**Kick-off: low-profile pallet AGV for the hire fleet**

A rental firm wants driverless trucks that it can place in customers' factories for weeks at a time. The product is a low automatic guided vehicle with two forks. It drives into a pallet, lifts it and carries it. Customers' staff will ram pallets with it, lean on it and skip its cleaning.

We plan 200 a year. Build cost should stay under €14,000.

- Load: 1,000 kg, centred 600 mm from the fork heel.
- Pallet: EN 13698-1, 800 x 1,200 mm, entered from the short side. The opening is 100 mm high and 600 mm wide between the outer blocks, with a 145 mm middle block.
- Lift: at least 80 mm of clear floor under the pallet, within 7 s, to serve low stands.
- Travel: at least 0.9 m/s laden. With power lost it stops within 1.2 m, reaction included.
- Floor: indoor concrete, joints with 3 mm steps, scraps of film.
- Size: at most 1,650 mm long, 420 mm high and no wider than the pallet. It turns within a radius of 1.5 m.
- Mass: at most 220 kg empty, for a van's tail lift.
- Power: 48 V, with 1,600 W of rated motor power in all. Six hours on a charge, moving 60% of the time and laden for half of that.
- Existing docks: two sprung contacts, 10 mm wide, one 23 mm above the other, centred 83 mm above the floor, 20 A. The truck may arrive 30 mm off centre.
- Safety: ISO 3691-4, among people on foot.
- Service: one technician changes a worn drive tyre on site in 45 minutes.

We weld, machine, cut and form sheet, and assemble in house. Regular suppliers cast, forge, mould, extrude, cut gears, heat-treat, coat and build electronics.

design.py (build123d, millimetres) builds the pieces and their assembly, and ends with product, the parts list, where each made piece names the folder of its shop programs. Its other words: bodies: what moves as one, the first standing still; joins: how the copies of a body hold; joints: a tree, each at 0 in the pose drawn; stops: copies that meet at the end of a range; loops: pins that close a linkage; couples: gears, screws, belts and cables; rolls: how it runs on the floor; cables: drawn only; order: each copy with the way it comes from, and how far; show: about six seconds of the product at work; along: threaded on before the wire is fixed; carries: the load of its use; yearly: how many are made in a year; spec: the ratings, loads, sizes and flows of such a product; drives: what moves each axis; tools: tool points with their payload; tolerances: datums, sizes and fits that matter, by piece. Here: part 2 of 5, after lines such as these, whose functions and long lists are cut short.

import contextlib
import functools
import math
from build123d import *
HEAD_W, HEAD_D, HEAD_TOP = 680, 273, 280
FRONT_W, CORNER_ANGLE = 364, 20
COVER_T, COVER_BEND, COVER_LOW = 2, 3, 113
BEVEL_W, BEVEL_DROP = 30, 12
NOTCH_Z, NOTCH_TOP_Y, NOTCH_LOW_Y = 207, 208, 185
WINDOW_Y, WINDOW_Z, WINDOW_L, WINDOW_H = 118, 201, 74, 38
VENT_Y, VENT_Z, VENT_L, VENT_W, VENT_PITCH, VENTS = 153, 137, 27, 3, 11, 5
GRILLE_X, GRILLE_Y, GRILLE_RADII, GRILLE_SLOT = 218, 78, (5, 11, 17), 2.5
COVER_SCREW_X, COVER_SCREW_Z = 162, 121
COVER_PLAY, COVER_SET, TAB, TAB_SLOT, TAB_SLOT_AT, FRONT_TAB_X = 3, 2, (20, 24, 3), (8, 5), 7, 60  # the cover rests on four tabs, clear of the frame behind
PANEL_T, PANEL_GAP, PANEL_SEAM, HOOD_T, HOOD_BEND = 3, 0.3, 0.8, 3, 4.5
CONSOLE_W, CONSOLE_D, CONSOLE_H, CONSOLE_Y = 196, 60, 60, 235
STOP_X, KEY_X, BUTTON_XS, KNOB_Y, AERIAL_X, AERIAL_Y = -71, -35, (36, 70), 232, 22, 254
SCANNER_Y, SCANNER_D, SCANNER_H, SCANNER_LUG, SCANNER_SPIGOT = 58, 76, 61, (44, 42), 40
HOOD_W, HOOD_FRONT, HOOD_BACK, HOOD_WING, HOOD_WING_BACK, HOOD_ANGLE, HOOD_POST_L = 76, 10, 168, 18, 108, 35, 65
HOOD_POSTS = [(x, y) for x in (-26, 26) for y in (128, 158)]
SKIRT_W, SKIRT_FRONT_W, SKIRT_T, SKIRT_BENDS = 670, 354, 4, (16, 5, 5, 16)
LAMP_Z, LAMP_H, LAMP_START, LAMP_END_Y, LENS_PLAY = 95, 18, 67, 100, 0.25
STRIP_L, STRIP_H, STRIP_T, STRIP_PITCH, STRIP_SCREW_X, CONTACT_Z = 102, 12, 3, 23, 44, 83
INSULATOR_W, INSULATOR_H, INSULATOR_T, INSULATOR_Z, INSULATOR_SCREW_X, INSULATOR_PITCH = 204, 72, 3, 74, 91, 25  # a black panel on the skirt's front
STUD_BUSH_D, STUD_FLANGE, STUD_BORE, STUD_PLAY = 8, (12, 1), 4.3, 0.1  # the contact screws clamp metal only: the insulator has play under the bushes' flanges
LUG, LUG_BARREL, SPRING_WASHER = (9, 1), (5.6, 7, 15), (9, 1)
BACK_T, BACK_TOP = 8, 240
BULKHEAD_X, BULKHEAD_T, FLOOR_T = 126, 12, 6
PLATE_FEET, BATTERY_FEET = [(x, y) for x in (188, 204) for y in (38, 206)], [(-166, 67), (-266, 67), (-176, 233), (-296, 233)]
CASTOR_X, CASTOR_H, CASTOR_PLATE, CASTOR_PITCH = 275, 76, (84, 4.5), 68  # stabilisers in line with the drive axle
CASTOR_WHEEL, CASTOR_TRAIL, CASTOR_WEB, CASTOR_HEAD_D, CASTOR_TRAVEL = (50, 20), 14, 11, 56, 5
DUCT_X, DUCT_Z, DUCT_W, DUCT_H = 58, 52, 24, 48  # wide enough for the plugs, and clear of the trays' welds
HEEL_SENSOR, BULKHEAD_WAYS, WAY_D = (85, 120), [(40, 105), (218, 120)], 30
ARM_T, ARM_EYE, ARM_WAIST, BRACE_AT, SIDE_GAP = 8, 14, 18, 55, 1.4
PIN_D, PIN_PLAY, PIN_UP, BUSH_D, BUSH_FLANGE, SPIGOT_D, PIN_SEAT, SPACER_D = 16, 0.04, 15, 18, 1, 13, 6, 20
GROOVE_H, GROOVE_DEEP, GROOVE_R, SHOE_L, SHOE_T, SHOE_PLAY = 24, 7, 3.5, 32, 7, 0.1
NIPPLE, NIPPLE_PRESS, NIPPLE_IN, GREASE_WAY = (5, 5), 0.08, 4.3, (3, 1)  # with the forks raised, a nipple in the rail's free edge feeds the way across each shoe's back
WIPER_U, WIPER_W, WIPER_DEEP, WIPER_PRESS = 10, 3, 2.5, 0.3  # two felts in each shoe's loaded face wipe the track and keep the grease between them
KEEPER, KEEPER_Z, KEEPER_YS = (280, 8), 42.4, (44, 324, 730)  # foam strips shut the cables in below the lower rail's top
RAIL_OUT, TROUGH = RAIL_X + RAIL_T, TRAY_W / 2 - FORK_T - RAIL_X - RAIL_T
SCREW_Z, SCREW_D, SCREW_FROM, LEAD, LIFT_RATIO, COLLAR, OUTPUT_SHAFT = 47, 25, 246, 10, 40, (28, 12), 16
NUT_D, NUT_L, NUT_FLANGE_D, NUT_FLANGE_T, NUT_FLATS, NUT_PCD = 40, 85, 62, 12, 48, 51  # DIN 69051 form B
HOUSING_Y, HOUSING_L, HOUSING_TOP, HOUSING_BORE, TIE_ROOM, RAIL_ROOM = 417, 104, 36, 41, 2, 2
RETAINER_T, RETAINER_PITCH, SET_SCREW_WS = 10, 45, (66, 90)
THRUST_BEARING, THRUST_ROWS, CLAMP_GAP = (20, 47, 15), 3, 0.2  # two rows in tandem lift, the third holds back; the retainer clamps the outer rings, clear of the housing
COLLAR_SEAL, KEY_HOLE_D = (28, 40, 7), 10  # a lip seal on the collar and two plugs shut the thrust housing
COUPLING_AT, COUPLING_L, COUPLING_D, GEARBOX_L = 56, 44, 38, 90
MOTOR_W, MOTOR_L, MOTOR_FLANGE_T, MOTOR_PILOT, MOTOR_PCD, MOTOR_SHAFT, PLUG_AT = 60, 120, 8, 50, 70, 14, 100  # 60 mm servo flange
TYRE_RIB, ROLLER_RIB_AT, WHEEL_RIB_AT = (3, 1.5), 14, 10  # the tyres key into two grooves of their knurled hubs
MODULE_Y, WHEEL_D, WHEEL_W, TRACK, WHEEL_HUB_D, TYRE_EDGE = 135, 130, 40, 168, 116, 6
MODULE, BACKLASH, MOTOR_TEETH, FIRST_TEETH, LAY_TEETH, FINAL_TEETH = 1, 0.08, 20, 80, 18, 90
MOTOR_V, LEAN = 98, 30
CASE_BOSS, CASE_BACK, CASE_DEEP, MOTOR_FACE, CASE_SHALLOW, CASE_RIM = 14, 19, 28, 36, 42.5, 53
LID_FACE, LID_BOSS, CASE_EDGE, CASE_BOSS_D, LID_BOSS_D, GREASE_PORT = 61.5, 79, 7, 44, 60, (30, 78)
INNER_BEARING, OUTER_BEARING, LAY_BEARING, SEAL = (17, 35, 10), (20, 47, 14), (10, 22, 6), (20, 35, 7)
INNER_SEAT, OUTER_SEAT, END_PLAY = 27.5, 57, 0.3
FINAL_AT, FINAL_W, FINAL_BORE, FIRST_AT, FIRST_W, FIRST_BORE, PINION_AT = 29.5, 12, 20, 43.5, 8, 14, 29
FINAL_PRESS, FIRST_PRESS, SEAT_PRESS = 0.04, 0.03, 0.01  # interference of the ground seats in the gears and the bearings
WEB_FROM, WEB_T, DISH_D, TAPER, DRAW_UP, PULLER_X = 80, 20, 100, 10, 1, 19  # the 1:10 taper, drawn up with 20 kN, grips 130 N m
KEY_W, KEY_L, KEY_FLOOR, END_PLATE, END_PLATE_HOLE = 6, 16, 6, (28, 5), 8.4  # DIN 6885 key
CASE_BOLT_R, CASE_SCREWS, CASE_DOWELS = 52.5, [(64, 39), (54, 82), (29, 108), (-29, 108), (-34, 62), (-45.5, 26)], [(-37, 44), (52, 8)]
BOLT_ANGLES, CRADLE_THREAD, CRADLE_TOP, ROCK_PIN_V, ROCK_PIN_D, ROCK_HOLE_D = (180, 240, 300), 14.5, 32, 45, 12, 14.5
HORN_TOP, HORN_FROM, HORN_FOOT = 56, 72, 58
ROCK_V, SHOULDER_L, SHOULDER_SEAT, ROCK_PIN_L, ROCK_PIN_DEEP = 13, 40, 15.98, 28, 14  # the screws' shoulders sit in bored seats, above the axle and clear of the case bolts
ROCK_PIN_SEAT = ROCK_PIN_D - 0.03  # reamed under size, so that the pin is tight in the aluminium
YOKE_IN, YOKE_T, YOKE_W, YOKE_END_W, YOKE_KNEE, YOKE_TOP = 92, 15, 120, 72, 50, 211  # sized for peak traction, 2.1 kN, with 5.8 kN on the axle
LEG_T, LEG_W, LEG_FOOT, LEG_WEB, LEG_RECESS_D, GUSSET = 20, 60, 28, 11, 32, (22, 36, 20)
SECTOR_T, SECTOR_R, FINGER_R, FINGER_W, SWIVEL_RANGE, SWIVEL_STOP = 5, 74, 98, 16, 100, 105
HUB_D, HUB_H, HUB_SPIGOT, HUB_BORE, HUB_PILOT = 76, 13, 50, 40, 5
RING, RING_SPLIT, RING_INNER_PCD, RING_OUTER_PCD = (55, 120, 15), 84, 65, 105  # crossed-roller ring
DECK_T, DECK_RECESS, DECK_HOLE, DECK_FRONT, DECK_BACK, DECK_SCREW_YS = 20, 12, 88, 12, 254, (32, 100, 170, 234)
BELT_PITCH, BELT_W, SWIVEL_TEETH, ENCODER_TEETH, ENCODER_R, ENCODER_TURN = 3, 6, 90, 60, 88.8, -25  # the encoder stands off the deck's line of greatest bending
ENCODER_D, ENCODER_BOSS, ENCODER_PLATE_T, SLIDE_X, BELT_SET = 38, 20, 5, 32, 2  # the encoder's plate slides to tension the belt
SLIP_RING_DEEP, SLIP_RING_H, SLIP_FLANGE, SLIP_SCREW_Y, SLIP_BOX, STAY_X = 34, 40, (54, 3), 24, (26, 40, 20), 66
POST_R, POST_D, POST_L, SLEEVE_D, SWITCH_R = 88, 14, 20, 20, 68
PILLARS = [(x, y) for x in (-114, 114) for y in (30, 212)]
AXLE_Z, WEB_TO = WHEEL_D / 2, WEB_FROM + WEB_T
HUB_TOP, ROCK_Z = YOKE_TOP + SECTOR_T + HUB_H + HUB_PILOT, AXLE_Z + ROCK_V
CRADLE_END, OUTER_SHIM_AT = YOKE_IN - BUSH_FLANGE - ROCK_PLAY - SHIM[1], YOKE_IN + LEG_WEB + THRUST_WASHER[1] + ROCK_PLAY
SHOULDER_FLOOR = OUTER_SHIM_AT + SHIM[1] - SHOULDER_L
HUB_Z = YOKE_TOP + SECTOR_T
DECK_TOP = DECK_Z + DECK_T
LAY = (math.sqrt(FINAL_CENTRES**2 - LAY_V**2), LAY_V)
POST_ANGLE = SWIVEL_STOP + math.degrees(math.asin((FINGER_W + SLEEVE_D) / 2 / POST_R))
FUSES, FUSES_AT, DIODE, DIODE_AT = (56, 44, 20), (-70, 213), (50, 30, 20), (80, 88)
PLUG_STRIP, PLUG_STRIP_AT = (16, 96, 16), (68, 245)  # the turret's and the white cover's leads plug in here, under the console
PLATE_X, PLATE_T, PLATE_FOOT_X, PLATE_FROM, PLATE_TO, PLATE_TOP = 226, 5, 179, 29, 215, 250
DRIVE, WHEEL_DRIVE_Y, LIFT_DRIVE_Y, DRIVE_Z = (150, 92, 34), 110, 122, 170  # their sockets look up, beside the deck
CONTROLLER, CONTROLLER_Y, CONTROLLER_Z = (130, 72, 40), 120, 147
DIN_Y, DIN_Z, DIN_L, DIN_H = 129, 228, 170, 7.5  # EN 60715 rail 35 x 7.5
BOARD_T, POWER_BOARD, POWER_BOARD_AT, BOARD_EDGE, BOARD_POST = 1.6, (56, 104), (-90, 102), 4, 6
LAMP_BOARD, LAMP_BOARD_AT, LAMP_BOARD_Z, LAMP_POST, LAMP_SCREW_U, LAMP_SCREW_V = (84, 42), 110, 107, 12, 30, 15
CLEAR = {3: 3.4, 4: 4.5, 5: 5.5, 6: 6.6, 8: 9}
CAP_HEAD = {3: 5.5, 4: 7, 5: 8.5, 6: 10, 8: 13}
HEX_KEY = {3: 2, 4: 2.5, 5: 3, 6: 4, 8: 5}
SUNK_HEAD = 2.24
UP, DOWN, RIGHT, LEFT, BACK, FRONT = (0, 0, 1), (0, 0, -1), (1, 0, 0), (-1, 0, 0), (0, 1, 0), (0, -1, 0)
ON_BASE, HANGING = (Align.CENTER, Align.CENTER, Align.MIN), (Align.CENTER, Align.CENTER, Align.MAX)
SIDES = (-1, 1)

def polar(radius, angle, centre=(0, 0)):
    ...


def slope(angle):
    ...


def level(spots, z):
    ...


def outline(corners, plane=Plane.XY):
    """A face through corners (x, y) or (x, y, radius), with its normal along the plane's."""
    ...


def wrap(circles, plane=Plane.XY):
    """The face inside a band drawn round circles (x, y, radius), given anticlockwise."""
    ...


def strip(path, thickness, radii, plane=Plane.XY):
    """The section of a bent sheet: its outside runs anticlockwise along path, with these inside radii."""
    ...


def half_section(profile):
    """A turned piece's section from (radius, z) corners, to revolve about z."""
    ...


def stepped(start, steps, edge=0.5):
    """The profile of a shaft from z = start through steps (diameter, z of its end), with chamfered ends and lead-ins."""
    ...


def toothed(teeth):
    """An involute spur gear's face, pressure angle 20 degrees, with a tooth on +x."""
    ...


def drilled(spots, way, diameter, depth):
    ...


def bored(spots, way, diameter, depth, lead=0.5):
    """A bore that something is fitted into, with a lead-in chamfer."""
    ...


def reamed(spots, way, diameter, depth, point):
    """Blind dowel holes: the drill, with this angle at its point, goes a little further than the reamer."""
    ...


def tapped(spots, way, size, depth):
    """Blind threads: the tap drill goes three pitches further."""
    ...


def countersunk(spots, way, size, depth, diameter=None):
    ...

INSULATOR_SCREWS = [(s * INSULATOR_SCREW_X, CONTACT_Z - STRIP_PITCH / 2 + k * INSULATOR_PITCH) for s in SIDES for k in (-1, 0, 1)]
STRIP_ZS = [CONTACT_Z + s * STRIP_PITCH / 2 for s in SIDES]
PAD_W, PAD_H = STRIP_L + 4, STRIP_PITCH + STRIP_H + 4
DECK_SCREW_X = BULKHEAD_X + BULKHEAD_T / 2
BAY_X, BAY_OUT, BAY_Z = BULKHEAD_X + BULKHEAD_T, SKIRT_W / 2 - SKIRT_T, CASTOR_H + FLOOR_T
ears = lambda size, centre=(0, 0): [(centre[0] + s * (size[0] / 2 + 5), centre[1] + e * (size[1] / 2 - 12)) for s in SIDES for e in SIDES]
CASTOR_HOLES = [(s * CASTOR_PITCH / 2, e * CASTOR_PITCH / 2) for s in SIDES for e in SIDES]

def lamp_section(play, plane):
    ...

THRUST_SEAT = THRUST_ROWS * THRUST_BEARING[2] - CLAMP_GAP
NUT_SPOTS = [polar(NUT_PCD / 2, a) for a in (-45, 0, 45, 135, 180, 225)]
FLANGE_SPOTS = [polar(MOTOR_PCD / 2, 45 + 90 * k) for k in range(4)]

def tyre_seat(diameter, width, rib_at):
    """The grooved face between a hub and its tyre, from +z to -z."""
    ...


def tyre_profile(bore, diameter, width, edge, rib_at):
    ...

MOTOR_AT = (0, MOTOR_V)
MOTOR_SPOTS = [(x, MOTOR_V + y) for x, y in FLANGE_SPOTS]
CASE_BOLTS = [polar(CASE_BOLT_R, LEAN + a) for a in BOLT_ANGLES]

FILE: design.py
CRADLE_BOLTS = [polar(CASE_BOLT_R, a) for a in BOLT_ANGLES]
CASE_STEP_V = MOTOR_V - MOTOR_W / 2 - 0.5
FINAL_ROOM, FIRST_ROOM, PINION_ROOM = MODULE * FINAL_TEETH / 2 + 2, MODULE * FIRST_TEETH / 2 + 2, 13
INNER_FLOOR, LAY_FLOOR = (INNER_SEAT - bearing[2] - END_PLAY for bearing in (INNER_BEARING, LAY_BEARING))
OUTER_FLOOR, LAY_ROOF, RELIEF = OUTER_SEAT + OUTER_BEARING[2], CASE_RIM + LAY_BEARING[2], 0.8
INNER_RELIEF_D, LAY_RELIEF_D, LID_DOWEL_D = 29, 18, 4.03


def case_outline(z):
    corners = CASE_SCREWS[-1:] + CASE_BOLTS + CASE_SCREWS[:2] + MOTOR_SPOTS[:2]
    return wrap([(x, y, CASE_EDGE) for x, y in corners], Plane.XY.offset(z))


def gear_room(z, rooms):
    """Round rooms (centre, radius) run together, with the cusps between them rounded."""
    with BuildSketch(Plane.XY.offset(z)) as room:
        for centre, radius in rooms:
            with Locations(centre):
                Circle(radius)
        cusps = [v for v in room.vertices() if sum(abs(math.dist((v.X, v.Y), centre) - radius) < 1e-3 for centre, radius in rooms) == 2]
        fillet(cusps, 2)
    return room.sketch


UPPER_ROOMS = [((0, 0), FINAL_ROOM), (LAY, FIRST_ROOM), (MOTOR_AT, PINION_ROOM)]


@functools.cache
def make_gear_case():
    upper, lower = gear_room(CASE_SHALLOW, UPPER_ROOMS), gear_room(CASE_DEEP, [((0, 0), FINAL_ROOM), (LAY, PINION_ROOM)])
    with BuildPart() as case:
        extrude(case_outline(CASE_BACK), CASE_RIM - CASE_BACK)
        with Locations((0, CASE_STEP_V, MOTOR_FACE)):
            Box(200, 100, MOTOR_FACE, align=(Align.CENTER, Align.MIN, Align.MAX), mode=Mode.SUBTRACT)
        with Locations((0, 0, CASE_BOSS)):
            Cylinder((CASE_BOSS_D - PIN_PLAY) / 2, CASE_BACK - CASE_BOSS, align=ON_BASE)
        extrude(upper, CASE_RIM, mode=Mode.SUBTRACT)
        extrude(lower, CASE_SHALLOW - CASE_DEEP, mode=Mode.SUBTRACT)
        for centre, floor, bearing, relief in (((0, 0), INNER_FLOOR, INNER_BEARING, INNER_RELIEF_D), (LAY, LAY_FLOOR, LAY_BEARING, LAY_RELIEF_D)):
            bored([(*centre, CASE_DEEP)], DOWN, bearing[1], CASE_DEEP - floor)
            drilled([(*centre, floor)], DOWN, relief, RELIEF)
        drilled([(*MOTOR_AT, MOTOR_FACE)], UP, 2 * PINION_ROOM - 2, CASE_SHALLOW - MOTOR_FACE)
        bored([(*MOTOR_AT, MOTOR_FACE)], UP, MOTOR_PILOT, 3.5)
        tapped(level(MOTOR_SPOTS, MOTOR_FACE), UP, 4, 8)
        tapped(level(CASE_SCREWS, CASE_RIM), DOWN, 4, 8.5)
        drilled(level(CASE_BOLTS, CASE_RIM), DOWN, CLEAR[5], CASE_RIM)
        reamed(level(CASE_DOWELS, CASE_RIM), DOWN, 4, 8, 140)
    return case.part


@functools.cache
def make_gear_lid():
    with BuildPart() as lid:
        extrude(case_outline(CASE_RIM), LID_FACE - CASE_RIM)
        with Locations((0, 0, LID_FACE)):
            Cylinder(LID_BOSS_D / 2, LID_BOSS - LID_FACE, align=ON_BASE)
        bored([(0, 0, CASE_RIM)], UP, OUTER_BEARING[1], OUTER_FLOOR - CASE_RIM)
        bored([(0, 0, LID_BOSS)], DOWN, SEAL[1], LID_BOSS - OUTER_FLOOR)
        bored([(*LAY, CASE_RIM)], UP, LAY_BEARING[1], LAY_BEARING[2])
        drilled([(*LAY, LAY_ROOF)], UP, LAY_RELIEF_D, RELIEF)
        countersunk(level(CASE_BOLTS, LID_FACE), DOWN, 5, LID_FACE)
        countersunk(level(CASE_SCREWS, LID_FACE), DOWN, 4, LID_FACE)
        bored(level(CASE_DOWELS, CASE_RIM), UP, LID_DOWEL_D, LID_FACE, 0.3)
        drilled([(*GREASE_PORT, CASE_RIM)], UP, 6, LID_FACE)
    return lid.part


SHAFT_END, WHEEL_BORE = WEB_TO - DRAW_UP, OUTER_BEARING[0] + SEAT_PRESS
KEY_AT, cone_r = (WEB_FROM + SHAFT_END) / 2, lambda z: (WHEEL_BORE - (z - WEB_FROM) / TAPER) / 2
WHEEL_SHAFT_STEPS = [(INNER_BEARING[0] + SEAT_PRESS, INNER_SEAT), (FINAL_BORE + FINAL_PRESS, FINAL_AT + FINAL_W), (24, OUTER_SEAT), (WHEEL_BORE, WEB_FROM)]
WHEEL_SHAFT_CONE = [(cone_r(z), z) for z in (WEB_FROM, SHAFT_END - 0.5)]
WHEEL_SHAFT_PROFILE = stepped(INNER_SEAT - INNER_BEARING[2], WHEEL_SHAFT_STEPS)[:-3] + WHEEL_SHAFT_CONE + [(WHEEL_SHAFT_CONE[1][0] - 0.5, SHAFT_END), (0, SHAFT_END)]
LAYSHAFT_STEPS = [(LAY_BEARING[0] + SEAT_PRESS, INNER_SEAT), (13, PINION_AT), (MODULE * (LAY_TEETH + 2), FIRST_AT), (FIRST_BORE + FIRST_PRESS, FIRST_AT + FIRST_W), (13, CASE_RIM), (LAY_BEARING[0] + SEAT_PRESS, LAY_ROOF)]
LAYSHAFT_PROFILE = stepped(INNER_SEAT - LAY_BEARING[2], LAYSHAFT_STEPS, 0.3)


@functools.cache
def make_wheel_shaft():
    with BuildPart() as shaft:
        revolve(half_section(WHEEL_SHAFT_PROFILE), Axis.Z)
        tapped([(0, 0, SHAFT_END)], DOWN, 8, 22)
        with BuildSketch(Plane.YZ.offset(KEY_FLOOR)):
            with Locations((0, KEY_AT)):
                SlotOverall(KEY_L, KEY_W, rotation=90)
        extrude(amount=KEY_W, mode=Mode.SUBTRACT)
    return shaft.part


@functools.cache
def make_layshaft():
    with BuildPart() as shaft:
        revolve(half_section(LAYSHAFT_PROFILE), Axis.Z)
        extrude(toothed(LAY_TEETH), LID_BOSS, mode=Mode.INTERSECT)
    return shaft.part


def gear(teeth, width, bore):
    with BuildPart() as wheel:
        extrude(toothed(teeth), width)
        revolve(half_section([(0, 0), (bore / 2 + 0.5, 0), (bore / 2, 0.5), (bore / 2, width - 0.5), (bore / 2 + 0.5, width), (0, width)]), Axis.Z, mode=Mode.SUBTRACT)
    return wheel.part


@functools.cache
def make_first_gear():
    return gear(FIRST_TEETH, FIRST_W, FIRST_BORE)


@functools.cache
def make_final_gear():
    return gear(FINAL_TEETH, FINAL_W, FINAL_BORE)


KEYWAY_TO, WEB_IN, WEB_OUT = KEY_FLOOR + KEY_W + 0.3, WEB_FROM - TRACK / 2, WEB_TO - TRACK / 2
HUB_CONE = [(cone_r(WEB_FROM) + 0.3, WEB_IN), (cone_r(WEB_FROM + 0.3), WEB_IN + 0.3), (cone_r(WEB_TO), WEB_OUT)]
PULLER_SPOTS = [(0, s * PULLER_X) for s in SIDES]


@functools.cache
def make_wheel_hub():
    dish, half = DISH_D / 2, WHEEL_W / 2
    with BuildPart() as hub:
        revolve(half_section([*HUB_CONE, (dish, WEB_OUT, 2), (dish, half), *tyre_seat(WHEEL_HUB_D, WHEEL_W, WHEEL_RIB_AT), (dish, -half), (dish, WEB_IN, 2)]), Axis.Z)
        Box(KEYWAY_TO, KEY_W, WHEEL_W, align=(Align.MIN, Align.CENTER, Align.CENTER), mode=Mode.SUBTRACT)
        tapped(level(PULLER_SPOTS, WEB_OUT), DOWN, 6, 12)
    return hub.part


@functools.cache
def make_end_plate():
    with BuildPart() as plate:
        Cylinder(END_PLATE[0] / 2, END_PLATE[1], align=ON_BASE)
        drilled([(0, 0, 0)], UP, END_PLATE_HOLE, END_PLATE[1])
    return plate.part


@functools.cache
def make_wheel_tyre():
    with BuildPart() as tyre:
        revolve(half_section(tyre_profile(WHEEL_HUB_D, WHEEL_D, WHEEL_W, TYRE_EDGE, WHEEL_RIB_AT)), Axis.Z)
    return tyre.part


# Swivel

RING_INNER_SPOTS = [polar(RING_INNER_PCD / 2, 22.5 + 45 * k) for k in range(8)]
RING_OUTER_SPOTS = [polar(RING_OUTER_PCD / 2, 22.5 + 45 * k) for k in range(8)]
POST_SPOTS = [polar(POST_R, -90 + s * POST_ANGLE) for s in SIDES]
ENCODER_SPOTS, SLIDE_SPOTS = [polar(15, a) for a in (90, 210, 330)], [(s * SLIDE_X, 0) for s in SIDES]
ENCODER_PLACE = Rot(0, 0, ENCODER_TURN) * Pos(0, ENCODER_R, 0)
ENCODER_AT, *SLIDE_HOLES = (tuple((ENCODER_PLACE * Pos(*spot, 0)).position)[:2] for spot in [(0, 0), *SLIDE_SPOTS])
DECK_SPOTS = [(s * DECK_SCREW_X, y - MODULE_Y) for s in SIDES for y in DECK_SCREW_YS]
POWER_BOARD_HOLES = [(s * (POWER_BOARD[0] / 2 - BOARD_EDGE), e * (POWER_BOARD[1] / 2 - BOARD_EDGE)) for s in SIDES for e in SIDES]
BOARD_SPOTS = [(POWER_BOARD_AT[0] + x, POWER_BOARD_AT[1] + y) for x, y in POWER_BOARD_HOLES]
on_deck = lambda spots: [(x, y - MODULE_Y) for x, y in spots]
block_ears = lambda size: [(0, s * (size[1] / 2 + 5)) for s in SIDES]
DECK_BLOCKS = {"Fuse block": (FUSES, Pos(*FUSES_AT, DECK_TOP)), "Charge diode": (DIODE, Pos(*DIODE_AT, DECK_TOP)), "Turret plug strip": (PLUG_STRIP, Pos(*PLUG_STRIP_AT, DECK_TOP) * Rot(0, 0, 90))}
EAR_SPOTS = on_deck([tuple((place * Pos(*ear, 0)).position)[:2] for size, place in DECK_BLOCKS.values() for ear in block_ears(size)])
STAY_DEEP, LEG_L = 10, YOKE_TOP - YOKE_T - ROCK_Z
SLIP_SPOTS = [(0, s * SLIP_SCREW_Y) for s in SIDES]


@functools.cache
def make_cradle():
    half = [(36, -CASE_BOLT_R, 8), (CRADLE_END, -16, 4), (CRADLE_END, HORN_TOP, 2), (HORN_FROM, HORN_TOP, 2), (HORN_FOOT, CRADLE_TOP, 8)]
    with BuildPart() as cradle:
        extrude(outline(half + [(-x, y, r) for x, y, r in half[::-1]]), CASE_BACK, both=True)
        for s in SIDES:
            bored([(0, 0, s * CASE_BACK)], (0, 0, -s), CASE_BOSS_D, CASE_BACK)
            tapped([(s * x, y, s * CASE_BACK) for x, y in CRADLE_BOLTS], (0, 0, -s), 5, CRADLE_THREAD)
            bored([(s * CRADLE_END, ROCK_V, 0)], (-s, 0, 0), SHOULDER_SEAT, CRADLE_END - SHOULDER_FLOOR)
            tapped([(s * SHOULDER_FLOOR, ROCK_V, 0)], (-s, 0, 0), 12, 21)
            reamed([(s * CRADLE_END, ROCK_PIN_V, 0)], (-s, 0, 0), ROCK_PIN_SEAT, ROCK_PIN_DEEP, 118)
    return cradle.part


@functools.cache
def make_yoke():
    """The top plate of the welded U-frame."""
    half = [(YOKE_END_W / 2, -YOKE_IN - LEG_T, 4), (YOKE_W / 2, -YOKE_KNEE, 30), (YOKE_W / 2, YOKE_KNEE, 30), (YOKE_END_W / 2, YOKE_IN + LEG_T, 4)]
    with BuildPart() as yoke:
        extrude(outline(half + [(-x, -y, r) for x, y, r in half]), -YOKE_T)
        drilled([(0, 0, 0)], DOWN, HUB_SPIGOT + 0.3, YOKE_T)
        drilled(level(RING_INNER_SPOTS, 0), DOWN, CLEAR[5], YOKE_T)
    return yoke.part


@functools.cache
def make_yoke_leg():
    """Its origin is the rocker's axis, on the inner face; the screw's head and the thrust washer lie in the recess."""
    half = LEG_W / 2
    with BuildPart() as leg:
        extrude(outline([(-half, -LEG_FOOT, 24), (half, -LEG_FOOT, 24), (half, LEG_L), (-half, LEG_L)]), LEG_T)
        drilled([(0, 0, LEG_T)], DOWN, LEG_RECESS_D, LEG_T - LEG_WEB)
        bored([(0, 0, 0)], UP, BUSH_D, LEG_WEB, 0.3)
        drilled([(0, ROCK_PIN_V - ROCK_V, 0)], UP, ROCK_HOLE_D, LEG_T)
    return leg.part


@functools.cache
def make_yoke_gusset():
    """Its corner is cut back for the leg's weld."""
    reach, drop, thickness = GUSSET
    with BuildPart() as gusset:
        extrude(outline([(8, 0), (reach, 0), (reach, 4), (4, drop), (0, drop), (0, 8)]), thickness)
    return gusset.part


@functools.cache
def make_sector_plate():
    with BuildPart() as sector:
        with BuildSketch():
            Circle(SECTOR_R)
            add(outline([(0, 0), polar(2 * SECTOR_R, SWIVEL_RANGE - 90), (0, 3 * SECTOR_R), polar(2 * SECTOR_R, 270 - SWIVEL_RANGE)]), mode=Mode.SUBTRACT)
            Circle(HUB_D / 2 + 4)
            with Locations((0, -FINGER_R / 2)):
                RectangleRounded(FINGER_W, FINGER_R, 3)
        extrude(amount=SECTOR_T)
        drilled([(0, 0, 0)], UP, HUB_SPIGOT + 0.3, SECTOR_T)
        drilled(level(RING_INNER_SPOTS, 0), UP, CLEAR[5], SECTOR_T)
    return sector.part


HUB_PROFILE = stepped(-SECTOR_T - 8, [(HUB_SPIGOT, 0), (HUB_D - 0.04, HUB_H), (RING[0] - PIN_PLAY, HUB_TOP - HUB_Z)])
POST_PROFILE = stepped(0, [(POST_D, POST_L)])


@functools.cache
def make_swivel_hub():
    low, high, bore = HUB_PROFILE[0][1], HUB_PROFILE[-1][1], HUB_BORE / 2
    with BuildPart() as hub:
        revolve(half_section([(bore, low + 1.5), (bore + 1.5, low), *HUB_PROFILE[1:-1], (bore + 1.5, high), (bore, high - 1.5)]), Axis.Z)
        drilled(level(RING_INNER_SPOTS, 0), UP, CLEAR[5], HUB_H)
        tapped(level(SLIP_SPOTS, high), DOWN, 3, 7)
    return hub.part


@functools.cache
def make_deck():
    half = BULKHEAD_X + BULKHEAD_T
    with BuildPart() as deck:
        with BuildSketch():
            with Locations((0, (DECK_FRONT + DECK_BACK) / 2 - MODULE_Y)):
                RectangleRounded(2 * half + 4, DECK_BACK - DECK_FRONT, 8)
            Circle(DECK_HOLE / 2, mode=Mode.SUBTRACT)
        extrude(amount=DECK_T)
        bored([(0, 0, 0)], UP, RING[1], DECK_RECESS, 0.3)
        drilled(level(RING_OUTER_SPOTS, 0), UP, 5, DECK_T)
        drilled(level(DECK_SPOTS + POST_SPOTS, 0), UP, CLEAR[6], DECK_T)
        drilled([(*ENCODER_AT, 0)], UP, ENCODER_D + 2 * BELT_SET, DECK_T)
        drilled(level(SLIDE_HOLES, 0), UP, 5 + BELT_SET, DECK_T)
        drilled([(0, -SWITCH_R, 0)], UP, 8, DECK_T)
        reamed([(STAY_X, 0, DECK_T)], DOWN, 4, STAY_DEEP, 118)
        tapped(level(on_deck(PILLARS), DECK_T), DOWN, 4, 10)
        tapped(level(on_deck(BOARD_SPOTS) + EAR_SPOTS, DECK_T), DOWN, 3, 8)
    return deck.part


@functools.cache
def make_encoder_plate():
    with BuildPart() as plate:
        with BuildSketch():
            RectangleRounded(2 * SLIDE_X + 18, 44, 8)
            Circle(ENCODER_BOSS / 2 + 0.2, mode=Mode.SUBTRACT)
        extrude(amount=-ENCODER_PLATE_T)
        countersunk(level(ENCODER_SPOTS, -ENCODER_PLATE_T), UP, 3, ENCODER_PLATE_T)
        drilled(level(SLIDE_SPOTS, 0), DOWN, 5, ENCODER_PLATE_T)
    return plate.part


@functools.cache
def make_stop_post():
    with BuildPart() as post:
        revolve(half_section(POST_PROFILE), Axis.Z)
        tapped([(0, 0, POST_L)], DOWN, 6, 13)
    return post.part


# White cover, top panel and turret

CORNER_Y = (HEAD_W - FRONT_W) / 2 * slope(CORNER_ANGLE)
COVER_PATH = [(-HEAD_W / 2, HEAD_D), (-HEAD_W / 2, CORNER_Y), (-FRONT_W / 2, 0), (FRONT_W / 2, 0), (HEAD_W / 2, CORNER_Y), (HEAD_W / 2, HEAD_D)]
BEVEL_X, BEVEL_ANGLE = HEAD_W / 2 - BEVEL_W, math.degrees(math.atan2(BEVEL_DROP, BEVEL_W))
PANEL_Z, SIDE_TOP = HEAD_TOP - PANEL_T, HEAD_TOP - BEVEL_DROP - COVER_T - 0.25
CONSOLE_TOP = HEAD_TOP + CONSOLE_H
SCANNER_SPOTS = [(s * SCANNER_LUG[0], SCANNER_Y + SCANNER_LUG[1]) for s in SIDES]

CONSOLE_HOLES = [(STOP_X, KNOB_Y, 22.3), (KEY_X, KNOB_Y, 19.2), (0, KNOB_Y, 22.3), *[(x, KNOB_Y, 19.2) for x in BUTTON_XS], *[(s * AERIAL_X, AERIAL_Y, 6.5) for s in SIDES]]


def under_top(low, half):
    """The head seen from the front, from low up to the underside of the shoulders and the top panel."""
    under, knee = HEAD_TOP - COVER_T, BEVEL_X - COVER_T * slope(BEVEL_ANGLE / 2) - 0.5
    right = [(half, low), (half, under - (half - knee) * slope(BEVEL_ANGLE)), (knee, under), (FRONT_W / 2 + 8, under), (FRONT_W / 2, PANEL_Z - PANEL_GAP)]
    return right + [(-x, z) for x, z in right[::-1]]


@functools.cache
def make_cover_wall():
    with BuildPart() as wall:
        extrude(strip(COVER_PATH, COVER_T, [COVER_BEND] * 4, Plane.XY.offset(COVER_LOW)), HEAD_TOP - COVER_LOW)
        extrude(outline(under_top(COVER_LOW, HEAD_W / 2), Plane.XZ), -HEAD_D, mode=Mode.INTERSECT)
        for s in SIDES:
            with Locations(Pos(s * HEAD_W / 2, CORNER_Y, SIDE_TOP) * Rot(0, 0, s * (CORNER_ANGLE - 90)) * Pos(0, -5, 0)):
                Box(2 * HEAD_D, HEAD_D, BEVEL_DROP, align=(Align.CENTER, Align.MIN, Align.MIN), mode=Mode.SUBTRACT)
        with BuildSketch(Plane.YZ):
            add(outline([(NOTCH_LOW_Y, COVER_LOW), (HEAD_D, COVER_LOW), (HEAD_D, NOTCH_Z), (NOTCH_TOP_Y, NOTCH_Z, 3)]))
            with Locations((VENT_Y, VENT_Z)), GridLocations(VENT_PITCH, 0, VENTS, 1):
                SlotOverall(VENT_L, VENT_W, rotation=90)
        extrude(amount=HEAD_W, both=True, mode=Mode.SUBTRACT)
        with BuildSketch(Plane.YZ):
            with Locations((WINDOW_Y, WINDOW_Z)):
                RectangleRounded(WINDOW_L, WINDOW_H, 2)
        extrude(amount=HEAD_W, mode=Mode.SUBTRACT)
        with BuildSketch(Plane.XZ):
            with Locations(*[(s * COVER_SCREW_X, COVER_SCREW_Z) for s in SIDES]):
                SlotCenterToCenter(COVER_SET, CLEAR[3] + 0.4, rotation=90)
        extrude(amount=-COVER_T, mode=Mode.SUBTRACT)
    return wall.part


@functools.cache
def make_right_shoulder():
    inner, outer = FRONT_W / 2, HEAD_W / 2 - 0.2
    with BuildPart() as shoulder:
        extrude(strip([(outer, HEAD_TOP - (outer - BEVEL_X) * slope(BEVEL_ANGLE)), (BEVEL_X, HEAD_TOP), (inner, HEAD_TOP)], COVER_T, [COVER_BEND], Plane.XZ), -HEAD_D)
        extrude(outline([(inner, 0), (HEAD_W / 2, CORNER_Y), (HEAD_W / 2, HEAD_D), (inner, HEAD_D)]), HEAD_TOP, mode=Mode.INTERSECT)
        fillet(shoulder.edges().sort_by_distance((outer - 0.4, CORNER_Y - 1, HEAD_TOP - BEVEL_DROP - 1)).filter_by(lambda edge: edge.length < 2 * COVER_T)[0], COVER_BEND + COVER_T)
        with BuildSketch(Plane.XY.offset(HEAD_TOP)):
            for radius in GRILLE_RADII:
                for start in (-45, 135):
                    SlotArc(Edge.make_three_point_arc(*(polar(radius, start + a, (GRILLE_X, GRILLE_Y)) for a in (0, 45, 90))), GRILLE_SLOT)
        extrude(amount=-COVER_T, mode=Mode.SUBTRACT)
    return shoulder.part


@functools.cache
def make_left_shoulder():
    with BuildPart() as shoulder:
        add(make_right_shoulder().mirror(Plane.YZ))
    return shoulder.part


@functools.cache
def make_cover_back():
    with BuildPart() as back:
        extrude(outline(under_top(NOTCH_Z, HEAD_W / 2 - COVER_T)), COVER_T)
    return back.part


@functools.cache
def make_cover_tab():
    width, length, thickness = TAB
    with BuildPart() as tab:
        with BuildSketch():
            add(outline([(-width / 2, 0), (width / 2, 0), (width / 2, length, 4), (-width / 2, length, 4)]))
            with Locations((0, TAB_SLOT_AT)):
                SlotOverall(*TAB_SLOT, rotation=90, mode=Mode.SUBTRACT)
        extrude(amount=thickness)
    return tab.part


@functools.cache
def make_top_panel():
    with BuildPart() as panel:
        with BuildSketch():
            with Locations((0, HEAD_D / 2)):
                RectangleRounded(FRONT_W - 2 * PANEL_SEAM, HEAD_D, 1)
            with Locations((0, CONSOLE_Y)):
                RectangleRounded(CONSOLE_W - 14, CONSOLE_D - 10, 4, mode=Mode.SUBTRACT)
        extrude(amount=PANEL_T)
        countersunk(level(PILLARS, PANEL_T), DOWN, 4, PANEL_T)
        drilled(level(HOOD_POSTS, 0), UP, CLEAR[4], PANEL_T)
        drilled(level(SCANNER_SPOTS, 0), UP, 3, PANEL_T)
        drilled([(0, SCANNER_Y, 0)], UP, SCANNER_SPIGOT + 0.4, PANEL_T)
    return panel.part


@functools.cache
def make_console():
    half = CONSOLE_W / 2
    with BuildPart() as console:
        extrude(strip([(half, 0), (half, CONSOLE_H), (-half, CONSOLE_H), (-half, 0)], COVER_T, [COVER_BEND] * 2, Plane.XZ), CONSOLE_D / 2 - COVER_T, both=True)
        for x, y, diameter in CONSOLE_HOLES:
            drilled([(x, y - CONSOLE_Y, CONSOLE_H)], DOWN, diameter, COVER_T)
    return console.part


@functools.cache
def make_console_face():
    half, radius = CONSOLE_W / 2, COVER_BEND + COVER_T
    with BuildPart() as face:
        extrude(outline([(-half, 0), (half, 0), (half, CONSOLE_H, radius), (-half, CONSOLE_H, radius)]), COVER_T)
    return face.part


@functools.cache
def make_scanner_hood():
    half = HOOD_W / 2
    wing = polar(HOOD_WING, -HOOD_ANGLE, (half + 2.5, HOOD_T))
    with BuildPart() as hood:
        extrude(strip([wing, (half + 2.5, HOOD_T), (-half - 2.5, HOOD_T), (-wing[0], wing[1])], HOOD_T, [HOOD_BEND] * 2, Plane.XZ.offset(-HOOD_FRONT)), HOOD_FRONT - HOOD_WING_BACK)
        extrude(outline([(-half, HOOD_WING_BACK), (half, HOOD_WING_BACK), (half, HOOD_BACK, 6), (-half, HOOD_BACK, 6)]), HOOD_T)
        drilled(level(HOOD_POSTS, 0), UP, CLEAR[4], HOOD_T)
    return hood.part


# Charging contacts, lamps and electrics

PAD_T, INSULATOR_FACE = SKIRT_T + 3, COVER_T - INSULATOR_T  # the pad on the insulator's back reaches through the skirt
STUD_BUSH_L, STUD_HOLE = PAD_T + INSULATOR_T + STUD_PLAY, STUD_BUSH_D + 0.3
STUD_BUSH_END = STUD_BUSH_L + STUD_FLANGE[1]
STUD_BUSH_PROFILE = [(0, 0), (STUD_BUSH_D / 2 - 0.2, 0), (STUD_BUSH_D / 2, 0.2), (STUD_BUSH_D / 2, STUD_BUSH_L), (STUD_FLANGE[0] / 2, STUD_BUSH_L), (STUD_FLANGE[0] / 2, STUD_BUSH_END), (0, STUD_BUSH_END)]


@functools.cache
def make_insulator():
    with BuildPart() as insulator:
        with BuildSketch():
            with Locations((0, INSULATOR_Z)):
                RectangleRounded(INSULATOR_W, INSULATOR_H, 4)
        extrude(amount=-INSULATOR_T)
        with BuildSketch():
            with Locations((0, CONTACT_Z)):
                RectangleRounded(PAD_W, PAD_H, 2)
        extrude(amount=PAD_T)
        countersunk(level(INSULATOR_SCREWS, -INSULATOR_T), UP, 3, INSULATOR_T)
        drilled([(s * STRIP_SCREW_X, z, PAD_T) for s in SIDES for z in STRIP_ZS], DOWN, STUD_HOLE, PAD_T + INSULATOR_T)
    return insulator.part


@functools.cache
def make_contact_strip():
    with BuildPart() as contact:
        with BuildSketch():
            RectangleRounded(STRIP_L, STRIP_H, 1.5)
        extrude(amount=STRIP_T)
        countersunk([(s * STRIP_SCREW_X, 0, STRIP_T) for s in SIDES], DOWN, 4, STRIP_T)
    return contact.part


@functools.cache
def make_contact_bush():
    with BuildPart() as bush:
        revolve(half_section(STUD_BUSH_PROFILE), Axis.Z)
        drilled([(0, 0, 0)], UP, STUD_BORE, STUD_BUSH_END)
    return bush.part


@functools.cache
def make_lamp_lens():
    with BuildPart() as lens:
        extrude(lamp_section(LENS_PLAY, Plane.XY), LAMP_H / 2 - LENS_PLAY, both=True)
    return lens.part


@functools.cache
def make_lamp_board():
    with BuildPart() as board:
        Box(*LAMP_BOARD, BOARD_T, align=ON_BASE)
        drilled([(s * LAMP_SCREW_U, LAMP_SCREW_V, 0) for s in SIDES], UP, 3.2, BOARD_T)
    return board.part


@functools.cache
def make_power_board():
    with BuildPart() as board:
        Box(*POWER_BOARD, BOARD_T, align=ON_BASE)
        drilled(level(POWER_BOARD_HOLES, 0), UP, 3.2, BOARD_T)
    return board.part


PLATE_SPOTS = ears(DRIVE, (LIFT_DRIVE_Y, DRIVE_Z)) + ears(CONTROLLER, (CONTROLLER_Y, CONTROLLER_Z))
DIN_SPOTS = [(DIN_Y + k * 55, DIN_Z) for k in (-1, 0, 1)]


@functools.cache
def make_electrics_plate():
    with BuildPart() as plate:
        extrude(strip([(PLATE_FOOT_X, BAY_Z), (PLATE_X, BAY_Z), (PLATE_X, PLATE_TOP)], PLATE_T, [6], Plane.XZ.offset(-PLATE_FROM)), PLATE_FROM - PLATE_TO)
        drilled(level(PLATE_FEET, BAY_Z), UP, CLEAR[5], PLATE_T)
        drilled([(PLATE_X, y, z) for y, z in PLATE_SPOTS], LEFT, 4, PLATE_T)
        drilled([(PLATE_X, y, z) for y, z in DIN_SPOTS], LEFT, 3, PLATE_T)
    return plate.part


# Standard parts


def hexagon(flats, plane=Plane.XY):
    return outline([polar(flats / math.sqrt(3), 60 * k) for k in range(6)], plane)


@functools.cache
def make_screw(standard, size, length):
    r, tip = size / 2, min(0.12 * size, 0.6)
    shank = [(0, -length), (r - tip, -length), (r, tip - length)]
    if standard == "ISO4762":
        head, top, key = [(r, 0), (CAP_HEAD[size] / 2, 0), (CAP_HEAD[size] / 2, size, 0.1 * size)], size, HEX_KEY[size] + (size > 3) * (size // 5) + 0.5 * (size < 5)
    elif standard == "ISO7380":
        rim, top, key = 0.95 * size - 0.45 * (size == 6), 0.55 * size, HEX_KEY[size]
        head = [(r, 0), (rim, 0), (rim, 0.15 * top), (0.8 * rim, 0.65 * top, size), (0.45 * rim, top)]
    elif standard == "ISO10642":
        head, top, key = [(r, (1 - SUNK_HEAD) * r), (SUNK_HEAD * r, 0)], 0, HEX_KEY[size]
    else:
        head, top, key = [(r, 0)], 0, size / 2
    with BuildPart() as screw:
        revolve(half_section([*shank, *head, (0, top)]), Axis.Z)
        extrude(hexagon(key, Plane.XY.offset(top)), -0.4 * size, mode=Mode.SUBTRACT)
    return screw.part


@functools.cache
def make_ring(bore, outside, width):
    """A washer, a seal or a sleeve, standing on z = 0."""
    with BuildPart() as ring:
        Cylinder(outside / 2, width, align=ON_BASE)
        drilled([(0, 0, 0)], UP, bore, width)
    return ring.part


def ball_track(bore, outside, width, play):
    land, ball = bore / 2 + 0.2 * (outside - bore) + play, 0.1 * (outside - bore)
    return [(land, 0), (land, width / 2 - ball), (land + ball, width / 2), (land, width / 2 + ball), (land, width)]


@functools.cache
def make_inner_ring(bore, outside, width):
    with BuildPart() as ring:
        revolve(half_section([(bore / 2, 0), *ball_track(bore, outside, width, 0), (bore / 2, width)]), Axis.Z)
    return ring.part


@functools.cache
def make_outer_ring(bore, outside, width):
    with BuildPart() as ring:
        revolve(half_section([(outside / 2, 0), *ball_track(bore, outside, width, 0.05), (outside / 2, width)]), Axis.Z)
    return ring.part


@functools.cache
def make_nut(size, flats, height, collar=0):
    with BuildPart() as nut:
        extrude(hexagon(flats), height)
        if collar:
            Cylinder(0.47 * flats, height + collar, align=ON_BASE)
        drilled([(0, 0, 0)], UP, size, height + collar)
    return nut.part


@functools.cache
def make_dowel(diameter, length):
    with BuildPart() as dowel:
        revolve(half_section(stepped(0, [(diameter, length)], diameter / 10)), Axis.Z)
    return dowel.part


@functools.cache
def make_bush():
    with BuildPart() as bush:
        revolve(half_section([(PIN_D / 2, -ARM_T), (BUSH_D / 2 - 0.4, -ARM_T), (BUSH_D / 2, 0.8 - ARM_T), (BUSH_D / 2, 0), (12, 0), (12, BUSH_FLANGE), (PIN_D / 2 + 0.4, BUSH_FLANGE), (PIN_D / 2, BUSH_FLANGE - 0.4)]), Axis.Z)
    return bush.part


@functools.cache
def make_pillar(size, flats, length, stud=0):
    """A hexagon spacer, tapped at the top, with a stud or a second thread below."""
    with BuildPart() as pillar:
        extrude(hexagon(flats), length)
        drilled([(0, 0, length)], DOWN, size, min(12, length - 1))
        if stud:
            Cylinder(size / 2, stud, align=HANGING)
        else:
            drilled([(0, 0, 0)], UP, size, 12)
    return pillar.part


@functools.cache
def make_shoulder_screw():
    with BuildPart() as screw:
        revolve(half_section(stepped(-18, [(12, 0), (PIN_D - PIN_PLAY, SHOULDER_L), (24, SHOULDER_L + 11)], 0.4)), Axis.Z)
        extrude(hexagon(8, Plane.XY.offset(SHOULDER_L + 11)), -6, mode=Mode.SUBTRACT)
    return screw.part


@functools.cache
def make_pull_dowel():
    with BuildPart() as dowel:
        add(make_dowel(ROCK_PIN_D, ROCK_PIN_L))
        drilled([(0, 0, ROCK_PIN_L)], DOWN, 6, 12)
    return dowel.part


@functools.cache
def make_keeper():
    with BuildPart() as keeper:
        Box(TROUGH, *KEEPER, align=(Align.CENTER, Align.MIN, Align.MIN))
    return keeper.part


@functools.cache
def make_blanking_plug():
    with BuildPart() as plug:
        revolve(half_section(stepped(-7, [(KEY_HOLE_D + 0.3, 0), (KEY_HOLE_D + 3, 1)], 0.4)), Axis.Z)
    return plug.part


@functools.cache
def make_wiper():
    with BuildPart() as wiper:
        half = WIPER_W / 2
        extrude(outline([(-half, -WIPER_PRESS), (half, -WIPER_PRESS), (half, WIPER_DEEP, half), (-half, WIPER_DEEP, half)]), SHOE_T)
    return wiper.part


@functools.cache
def make_flush_nipple():
    with BuildPart() as nipple:
        add(make_dowel(NIPPLE[0] + NIPPLE_PRESS, NIPPLE[1]))
        with Locations((0, 0, NIPPLE[1])):
            Cone(0.6, 1.6, 1, align=HANGING, mode=Mode.SUBTRACT)
    return nipple.part


@functools.cache
def make_cone_nipple():
    with BuildPart() as nipple:
        revolve(half_section([(0, -5), (3, -5), (3, 3), (2.2, 5), (3.25, 7), (2.2, 9.5), (0, 9.5)]), Axis.Z)
        extrude(hexagon(7), 3)
    return nipple.part


@functools.cache
def make_lug():
    diameter, start, end = LUG_BARREL
    with BuildPart() as lug:
        Cylinder(LUG[0] / 2, LUG[1], align=ON_BASE)
        Box(end - 1, diameter - 1, LUG[1], align=(Align.MIN, Align.CENTER, Align.MIN))
        with Locations(((start + end) / 2, 0, diameter / 2 - 0.3)):
            Cylinder(diameter / 2, end - start, rotation=(0, 90, 0))
        drilled([(0, 0, 0)], UP, STUD_BORE, LUG[1])
    return lug.part


@functools.cache
def make_key():
    with BuildPart() as key:
        with BuildSketch():
            SlotOverall(KEY_L, KEY_W)
        extrude(amount=KEY_W)
    return key.part


@functools.cache
def make_grommet():
    with BuildPart() as grommet:
        for start, height, lip in ((-1.5, 1.5, 1.6), (0, BACK_T, 0), (BACK_T, 1.5, 1.6)):
            with BuildSketch(Plane.XY.offset(start)):
                SlotOverall(DUCT_H + lip, DUCT_W + lip, rotation=90)
                SlotOverall(DUCT_H - 2, DUCT_W - 2, rotation=90, mode=Mode.SUBTRACT)
            extrude(amount=height)
    return grommet.part


@functools.cache
def make_round_grommet():
    half = [(WAY_D / 2 - 1, BULKHEAD_T / 2 + 1.5, 0.7), (WAY_D / 2 + 1.5, BULKHEAD_T / 2 + 1.5), (WAY_D / 2 + 1.5, BULKHEAD_T / 2), (WAY_D / 2, BULKHEAD_T / 2)]
    with BuildPart() as grommet:
        revolve(half_section(half + [(p[0], -p[1], *p[2:]) for p in half[::-1]]), Axis.Z)
    return grommet.part


# Bought drive parts: a flange lies at z = 0, and its shaft points to +z.

ROTOR_STEPS = [(MOTOR_SHAFT, -60), (32, -15)]


def room_for(start, steps):
    """The room in which a bought unit's moving part turns."""
    ends = [start - 0.2] + [z + (0.2 if d > after else -0.2) for (d, z), after in zip(steps, [d for d, _ in steps[1:]] + [0])]
    revolve(half_section([(0, ends[0]), *(((d + 0.06) / 2, z) for k, (d, _) in enumerate(steps) for z in ends[k : k + 2]), (0, ends[-1])]), Axis.Z, mode=Mode.SUBTRACT)


def shaft_key(diameter, start, length):
    with Locations((0, -diameter / 2, start)):
        Box(5, 4, length, align=ON_BASE)


@functools.cache
def make_servo(screw):
    with BuildPart() as servo:
        with BuildSketch():
            RectangleRounded(MOTOR_W, MOTOR_W, 5)
        extrude(amount=-MOTOR_L)
        with Locations((0, 0, -MOTOR_FLANGE_T)), GridLocations(MOTOR_W, MOTOR_W, 2, 2):
            Box(20, 20, MOTOR_L, align=HANGING, mode=Mode.SUBTRACT)
        Cylinder(MOTOR_PILOT / 2 - 0.01, 3, align=ON_BASE)
        with Locations((0, MOTOR_W / 2, -PLUG_AT)):
            Box(22, 14, 26)
        drilled(level(FLANGE_SPOTS, 0), DOWN, CLEAR[screw], MOTOR_FLANGE_T)
        room_for(-72, [*ROTOR_STEPS, (MOTOR_SHAFT, 4)])
    return servo.part


@functools.cache
def make_wheel_rotor():
    pinion = FIRST_AT - MOTOR_FACE - 0.5
    with BuildPart() as rotor:
        revolve(half_section(stepped(-72, [*ROTOR_STEPS, (MOTOR_SHAFT, pinion + 1)], 0.2)), Axis.Z)
        extrude(Pos(0, 0, pinion) * toothed(MOTOR_TEETH), FIRST_W + 1)
    return rotor.part


@functools.cache
def make_lift_rotor():
    with BuildPart() as rotor:
        revolve(half_section(stepped(-72, [*ROTOR_STEPS, (MOTOR_SHAFT, 30)], 0.2)), Axis.Z)
        shaft_key(MOTOR_SHAFT, 8, 20)
    return rotor.part


ADAPTER_T, SUN_STEPS, CARRIER_STEPS = 24, [(26, -56), (10, -26)], [(46, -16), (OUTPUT_SHAFT, 26)]


@functools.cache
def make_gearbox():
    with BuildPart() as gearbox:
        Cylinder(MOTOR_W / 2 - 0.5, GEARBOX_L, align=HANGING)
        for top, thickness in ((0, MOTOR_FLANGE_T), (ADAPTER_T - GEARBOX_L, ADAPTER_T)):
            with BuildSketch(Plane.XY.offset(top)):
                RectangleRounded(MOTOR_W, MOTOR_W, 5)
            extrude(amount=-thickness)
        Cylinder(MOTOR_PILOT / 2 - 0.01, 3, align=ON_BASE)
        drilled(level(FLANGE_SPOTS, 0), DOWN, CLEAR[4], MOTOR_FLANGE_T)
        drilled(level(FLANGE_SPOTS, -GEARBOX_L), UP, 5, ADAPTER_T)
        drilled([(0, 0, -GEARBOX_L)], UP, MOTOR_PILOT, 3.5)
        drilled([(0, 0, -GEARBOX_L)], UP, 22, 8)
        room_for(-84, SUN_STEPS)
        room_for(-40, CARRIER_STEPS)
    return gearbox.part


def keyed_bore(diameter, start, length):
    drilled([(0, 0, start)], UP, diameter, length)
    with Locations((0, -diameter / 2, start)):
        Box(5, 4.6, length, align=ON_BASE, mode=Mode.SUBTRACT)


@functools.cache
def make_gearbox_sun():
    with BuildPart() as sun:
        revolve(half_section(stepped(-84, SUN_STEPS, 0.2)), Axis.Z)
        keyed_bore(MOTOR_SHAFT, -84, 25)
    return sun.part


@functools.cache
def make_gearbox_carrier():
    with BuildPart() as carrier:
        revolve(half_section(stepped(-40, CARRIER_STEPS, 0.2)), Axis.Z)
        room_for(-84, SUN_STEPS)
        shaft_key(OUTPUT_SHAFT, 5, 20)
    return carrier.part


LOCKNUT_AT, NUT_PORT = THRUST_SEAT, (0, NUT_FLATS / 2, NUT_FLANGE_T / 2)


@functools.cache
def make_ball_screw():
    with BuildPart() as screw:
        revolve(half_section(stepped(SCREW_FROM - HOUSING_Y, [(SCREW_D, -CLAMP_GAP - COLLAR[1]), (COLLAR[0], -CLAMP_GAP), (THRUST_BEARING[0], COUPLING_AT - 0.5), (OUTPUT_SHAFT, COUPLING_AT + 21)])), Axis.Z)
        shaft_key(OUTPUT_SHAFT, COUPLING_AT + 1, 19)
    return screw.part


@functools.cache
def make_ball_nut():
    with BuildPart() as nut:
        with BuildSketch():
            Circle(NUT_FLANGE_D / 2)
            Rectangle(NUT_FLANGE_D, NUT_FLATS, mode=Mode.INTERSECT)
        extrude(amount=NUT_FLANGE_T)
        Cylinder(NUT_D / 2 - 0.015, NUT_L - NUT_FLANGE_T, align=HANGING)
        drilled([(0, 0, NUT_FLANGE_T)], DOWN, SCREW_D + 0.06, NUT_L)
        drilled(level(NUT_SPOTS, 0), UP, CLEAR[6], NUT_FLANGE_T)
        drilled([NUT_PORT], FRONT, 6, 7)
        drilled([NUT_PORT], FRONT, 2, NUT_FLATS / 2)
    return nut.part


@functools.cache
def make_locknut():
    with BuildPart() as nut:
        revolve(half_section([(10, 0), (14, 0), (14, 1), (16, 2), (16, 10), (10, 10)]), Axis.Z)
        with Locations((0, 0, 6)), PolarLocations(16, 4):
            Box(4, 4, 10, mode=Mode.SUBTRACT)
    return nut.part


@functools.cache
def make_coupling():
    with BuildPart() as coupling:
        Cylinder(COUPLING_D / 2, COUPLING_L, align=ON_BASE)
        keyed_bore(OUTPUT_SHAFT, 0, COUPLING_L)
        drilled([(0, COUPLING_D / 2, w - COUPLING_AT) for w in SET_SCREW_WS], FRONT, 6, COUPLING_D / 2)
    return coupling.part


@functools.cache
def make_swivel_inner_ring():
    with BuildPart() as ring:
        revolve(half_section([(RING[0] / 2, 0), (RING_SPLIT / 2, 0), (RING_SPLIT / 2, 4.5), (RING_SPLIT / 2 + 3, 7.5), (RING_SPLIT / 2, 10.5), (RING_SPLIT / 2, RING[2]), (RING[0] / 2, RING[2])]), Axis.Z)
        drilled(level(RING_INNER_SPOTS, 0), UP, 5, RING[2])
    return ring.part


@functools.cache
def make_swivel_outer_ring():
    split = RING_SPLIT / 2 + 0.05
    with BuildPart() as ring:
        revolve(half_section([(RING[1] / 2, 0), (RING[1] / 2, RING[2]), (split, RING[2]), (split, 10.5), (split + 3, 7.5), (split, 4.5), (split, 0)]), Axis.Z)
        drilled(level(RING_OUTER_SPOTS, 0), UP, CLEAR[5], RING[2])
        drilled(level(RING_OUTER_SPOTS, 0), UP, 9.5, 5.4)
    return ring.part


SLIP_STEPS, SLIP_HEAD_D, STAY_Z = [(16, 20), (26, 30)], 40, DECK_TOP + 1 - HUB_TOP


@functools.cache
def make_slip_ring_rotor():
    with BuildPart() as rotor:
        revolve(half_section(stepped(-SLIP_RING_DEEP, [(HUB_BORE - 0.3, 0), SLIP_FLANGE, *SLIP_STEPS], 0.2)), Axis.Z)
        drilled(level(SLIP_SPOTS, 0), UP, CLEAR[3], SLIP_FLANGE[1])
    return rotor.part


@functools.cache
def make_slip_ring_stator():
    """Its leads leave a box on the side; a slotted stay keeps it from turning."""
    with BuildPart() as stator:
        revolve(half_section(stepped(SLIP_FLANGE[1] + 0.2, [(30, 8), (SLIP_HEAD_D, SLIP_RING_H)])), Axis.Z)
        with Locations((0, 0, SLIP_RING_H)):
            Box(*SLIP_BOX, align=(Align.MIN, Align.CENTER, Align.MAX))
        with BuildSketch(Plane.XY.offset(STAY_Z)):
            Rectangle(STAY_X + 7, 14, align=(Align.MIN, Align.CENTER))
            with Locations((STAY_X, 0)):
                SlotOverall(8, 4.4, mode=Mode.SUBTRACT)
        extrude(amount=2)
        room_for(0, SLIP_STEPS)
    return stator.part


BELT_AT, ENCODER_SHAFT, ENCODER_FLAT = 2.5, 6, 2.5
PULLEY_SCREW_Z = BELT_AT + BELT_W / 2
pulley_r = lambda teeth: teeth * BELT_PITCH / (2 * math.pi) - 0.38


@functools.cache
def make_pulley(teeth, bore, foot):
    radius = pulley_r(teeth)
    with BuildPart() as pulley:
        with BuildSketch(Plane.XY.offset(BELT_AT - 0.5)):
            Circle(radius)
            with PolarLocations(radius - 0.3, teeth):
                Circle(0.9, mode=Mode.SUBTRACT)
        extrude(amount=BELT_W + 1)
        with Locations((0, 0, BELT_AT - 1.5), (0, 0, BELT_AT + BELT_W + 0.5)):
            Cylinder(radius + 2.5, 1, align=ON_BASE)
        if foot:
            Cylinder(radius - 2, BELT_AT, align=ON_BASE)
        else:
            drilled([(radius, 0, PULLEY_SCREW_Z)], LEFT, 4, radius)
        drilled([(0, 0, 0)], UP, bore, 2 * PULLEY_SCREW_Z)
    return pulley.part


@functools.cache
def make_belt():
    band = lambda over: wrap([(0, 0, pulley_r(SWIVEL_TEETH) + over), (0, ENCODER_R, pulley_r(ENCODER_TEETH) + over)])
    with BuildPart() as belt:
        extrude(band(1.3), BELT_W)
        extrude(band(0), BELT_W, mode=Mode.SUBTRACT)
    return belt.part


ENCODER_STEPS, ENCODER_H, ENCODER_END = [(ENCODER_SHAFT, 14), (26, 17)], 34, -15


@functools.cache
def make_encoder():
    with BuildPart() as encoder:
        revolve(half_section(stepped(-5, [(ENCODER_BOSS, 0), (ENCODER_D, ENCODER_H)])), Axis.Z)
        drilled(level(ENCODER_SPOTS, 0), UP, 3, 7)
        room_for(ENCODER_END, ENCODER_STEPS)
    return encoder.part


@functools.cache
def make_encoder_shaft():
    with BuildPart() as shaft:
        revolve(half_section(stepped(ENCODER_END, ENCODER_STEPS, 0.2)), Axis.Z)
        with Locations((ENCODER_FLAT + 1, 0, ENCODER_END)):
            Box(2, ENCODER_SHAFT, 9, align=ON_BASE, mode=Mode.SUBTRACT)
    return shaft.part


# Stabiliser castor: its origin lies on the floor, under its swivel. The spring and the stop inside its fork are undrawn

CROWN_Z = CASTOR_WHEEL[0] + CASTOR_TRAVEL + 2
KINGPIN_STEPS, STUB_STEPS = [(30, CROWN_Z + 7), (42, CROWN_Z + 12)], [(10, 12), (16, 16)]
castor_hub = lambda side: Plane(origin=(side * CASTOR_WEB / 2, CASTOR_TRAIL, CASTOR_WHEEL[0] / 2), z_dir=(side, 0, 0))


@functools.cache
def make_castor_plate():
    with BuildPart() as plate:
        with BuildSketch(Plane.XY.offset(CASTOR_H)):
            RectangleRounded(CASTOR_PLATE[0], CASTOR_PLATE[0], 8)
        extrude(amount=-CASTOR_PLATE[1])
        revolve(half_section(stepped(CROWN_Z + 4.2, [(CASTOR_HEAD_D, CASTOR_H - 1)])), Axis.Z)
        drilled(level(CASTOR_HOLES, CASTOR_H), DOWN, CLEAR[6], CASTOR_PLATE[1])
        room_for(CROWN_Z, KINGPIN_STEPS)
    return plate.part


@functools.cache
def make_castor_fork():
    axle_z = CASTOR_WHEEL[0] / 2
    with BuildPart() as fork:
        revolve(half_section(stepped(CROWN_Z, [(CASTOR_HEAD_D, CROWN_Z + 4), *KINGPIN_STEPS], 0.2)), Axis.Z)
        extrude(outline([(-26, CROWN_Z), (-26, axle_z + 8, 8), (CASTOR_TRAIL - 6, axle_z - 11, 8), (26, axle_z - 11, 8), (26, CROWN_Z)], Plane.YZ), CASTOR_WEB / 2, both=True)
        stub = revolve(half_section(stepped(-1, STUB_STEPS, 0.2)), Axis.Z, mode=Mode.PRIVATE)
        add([castor_hub(s) * stub for s in SIDES])
    return fork.part


@functools.cache
def make_castor_wheel():
    radius, width = CASTOR_WHEEL[0] / 2, CASTOR_WHEEL[1]
    with BuildPart() as wheel:
        revolve(half_section([(0, 0.5), (radius, 0.5, 3), (radius, width + 0.5, 3), (0, width + 0.5)]), Axis.Z)
        room_for(0, STUB_STEPS)
    return wheel.part


# Bought electrics: a panel's face or a mounting face lies at z = 0.

SENSOR_L, SWIVEL_SWITCH_L, LIMIT_H, BLUE_T, SPEAKER_H, KNOB_DEEP, EAR_H = 26, 40, 28, 5, 10, 26, 4


@functools.cache
def make_panel_part(diameter, depth, head):
    """A button, switch, socket, sensor or aerial: a threaded barrel under a head of (radius, z) corners."""
    with BuildPart() as part:
        revolve(half_section([(0, -depth), (diameter / 2 - 0.5, -depth), (diameter / 2, 0.5 - depth), (diameter / 2, head[0][1]), *head, (0, head[-1][1])]), Axis.Z)
    return part.part


STOP_HEAD = ((14, 12), (14, 14), (10, 14), (10, 17), (17.5, 17), (17.5, 28, 5), (8, 31))
BUTTON_HEAD = ((11, 0), (11, 1), (10, 2), (7.5, 2), (7.5, 1.2), (7, 1.2), (7, 2))
RAISED_HEAD = ((12, 0), (12, 8, 1), (9, 8), (9, 16, 2), (5, 16))
BUZZER_HEAD = ((18, 0), (18, 26, 11), (4, 26), (4, 23))
SOCKET_HEAD = ((13, 0), (13, 2, 0.8), (8, 2), (8, 0.5))
SENSOR_HEAD = ((8.5, 0), (8.5, 3, 1), (5, 3), (5, 2.5))
AERIAL_HEAD = ((4.5, 0), (4.5, 7), (3, 9), (2.4, 32, 2), (0.3, 32))


@functools.cache
def make_key_switch():
    with BuildPart() as switch:
        add(make_panel_part(19, KNOB_DEEP, ((11, 0), (11, 3), (9, 5))))
        extrude(outline([(-3, 4), (3, 4), (3, 8), (8, 10, 2), (8, 20, 5), (-8, 20, 5), (-8, 10, 2), (-3, 8)], Plane.YZ), 1, both=True)
        with Locations((-7, 0, 16)):
            Torus(7, 0.8, rotation=(90, 0, 0))  # the key's ring
    return switch.part


@functools.cache
def make_stop_collar():
    with BuildPart() as collar:
        revolve(half_section([(11.15, 0), (19, 0), (19, 3), (16, 12), (11.15, 12)]), Axis.Z)
    return collar.part
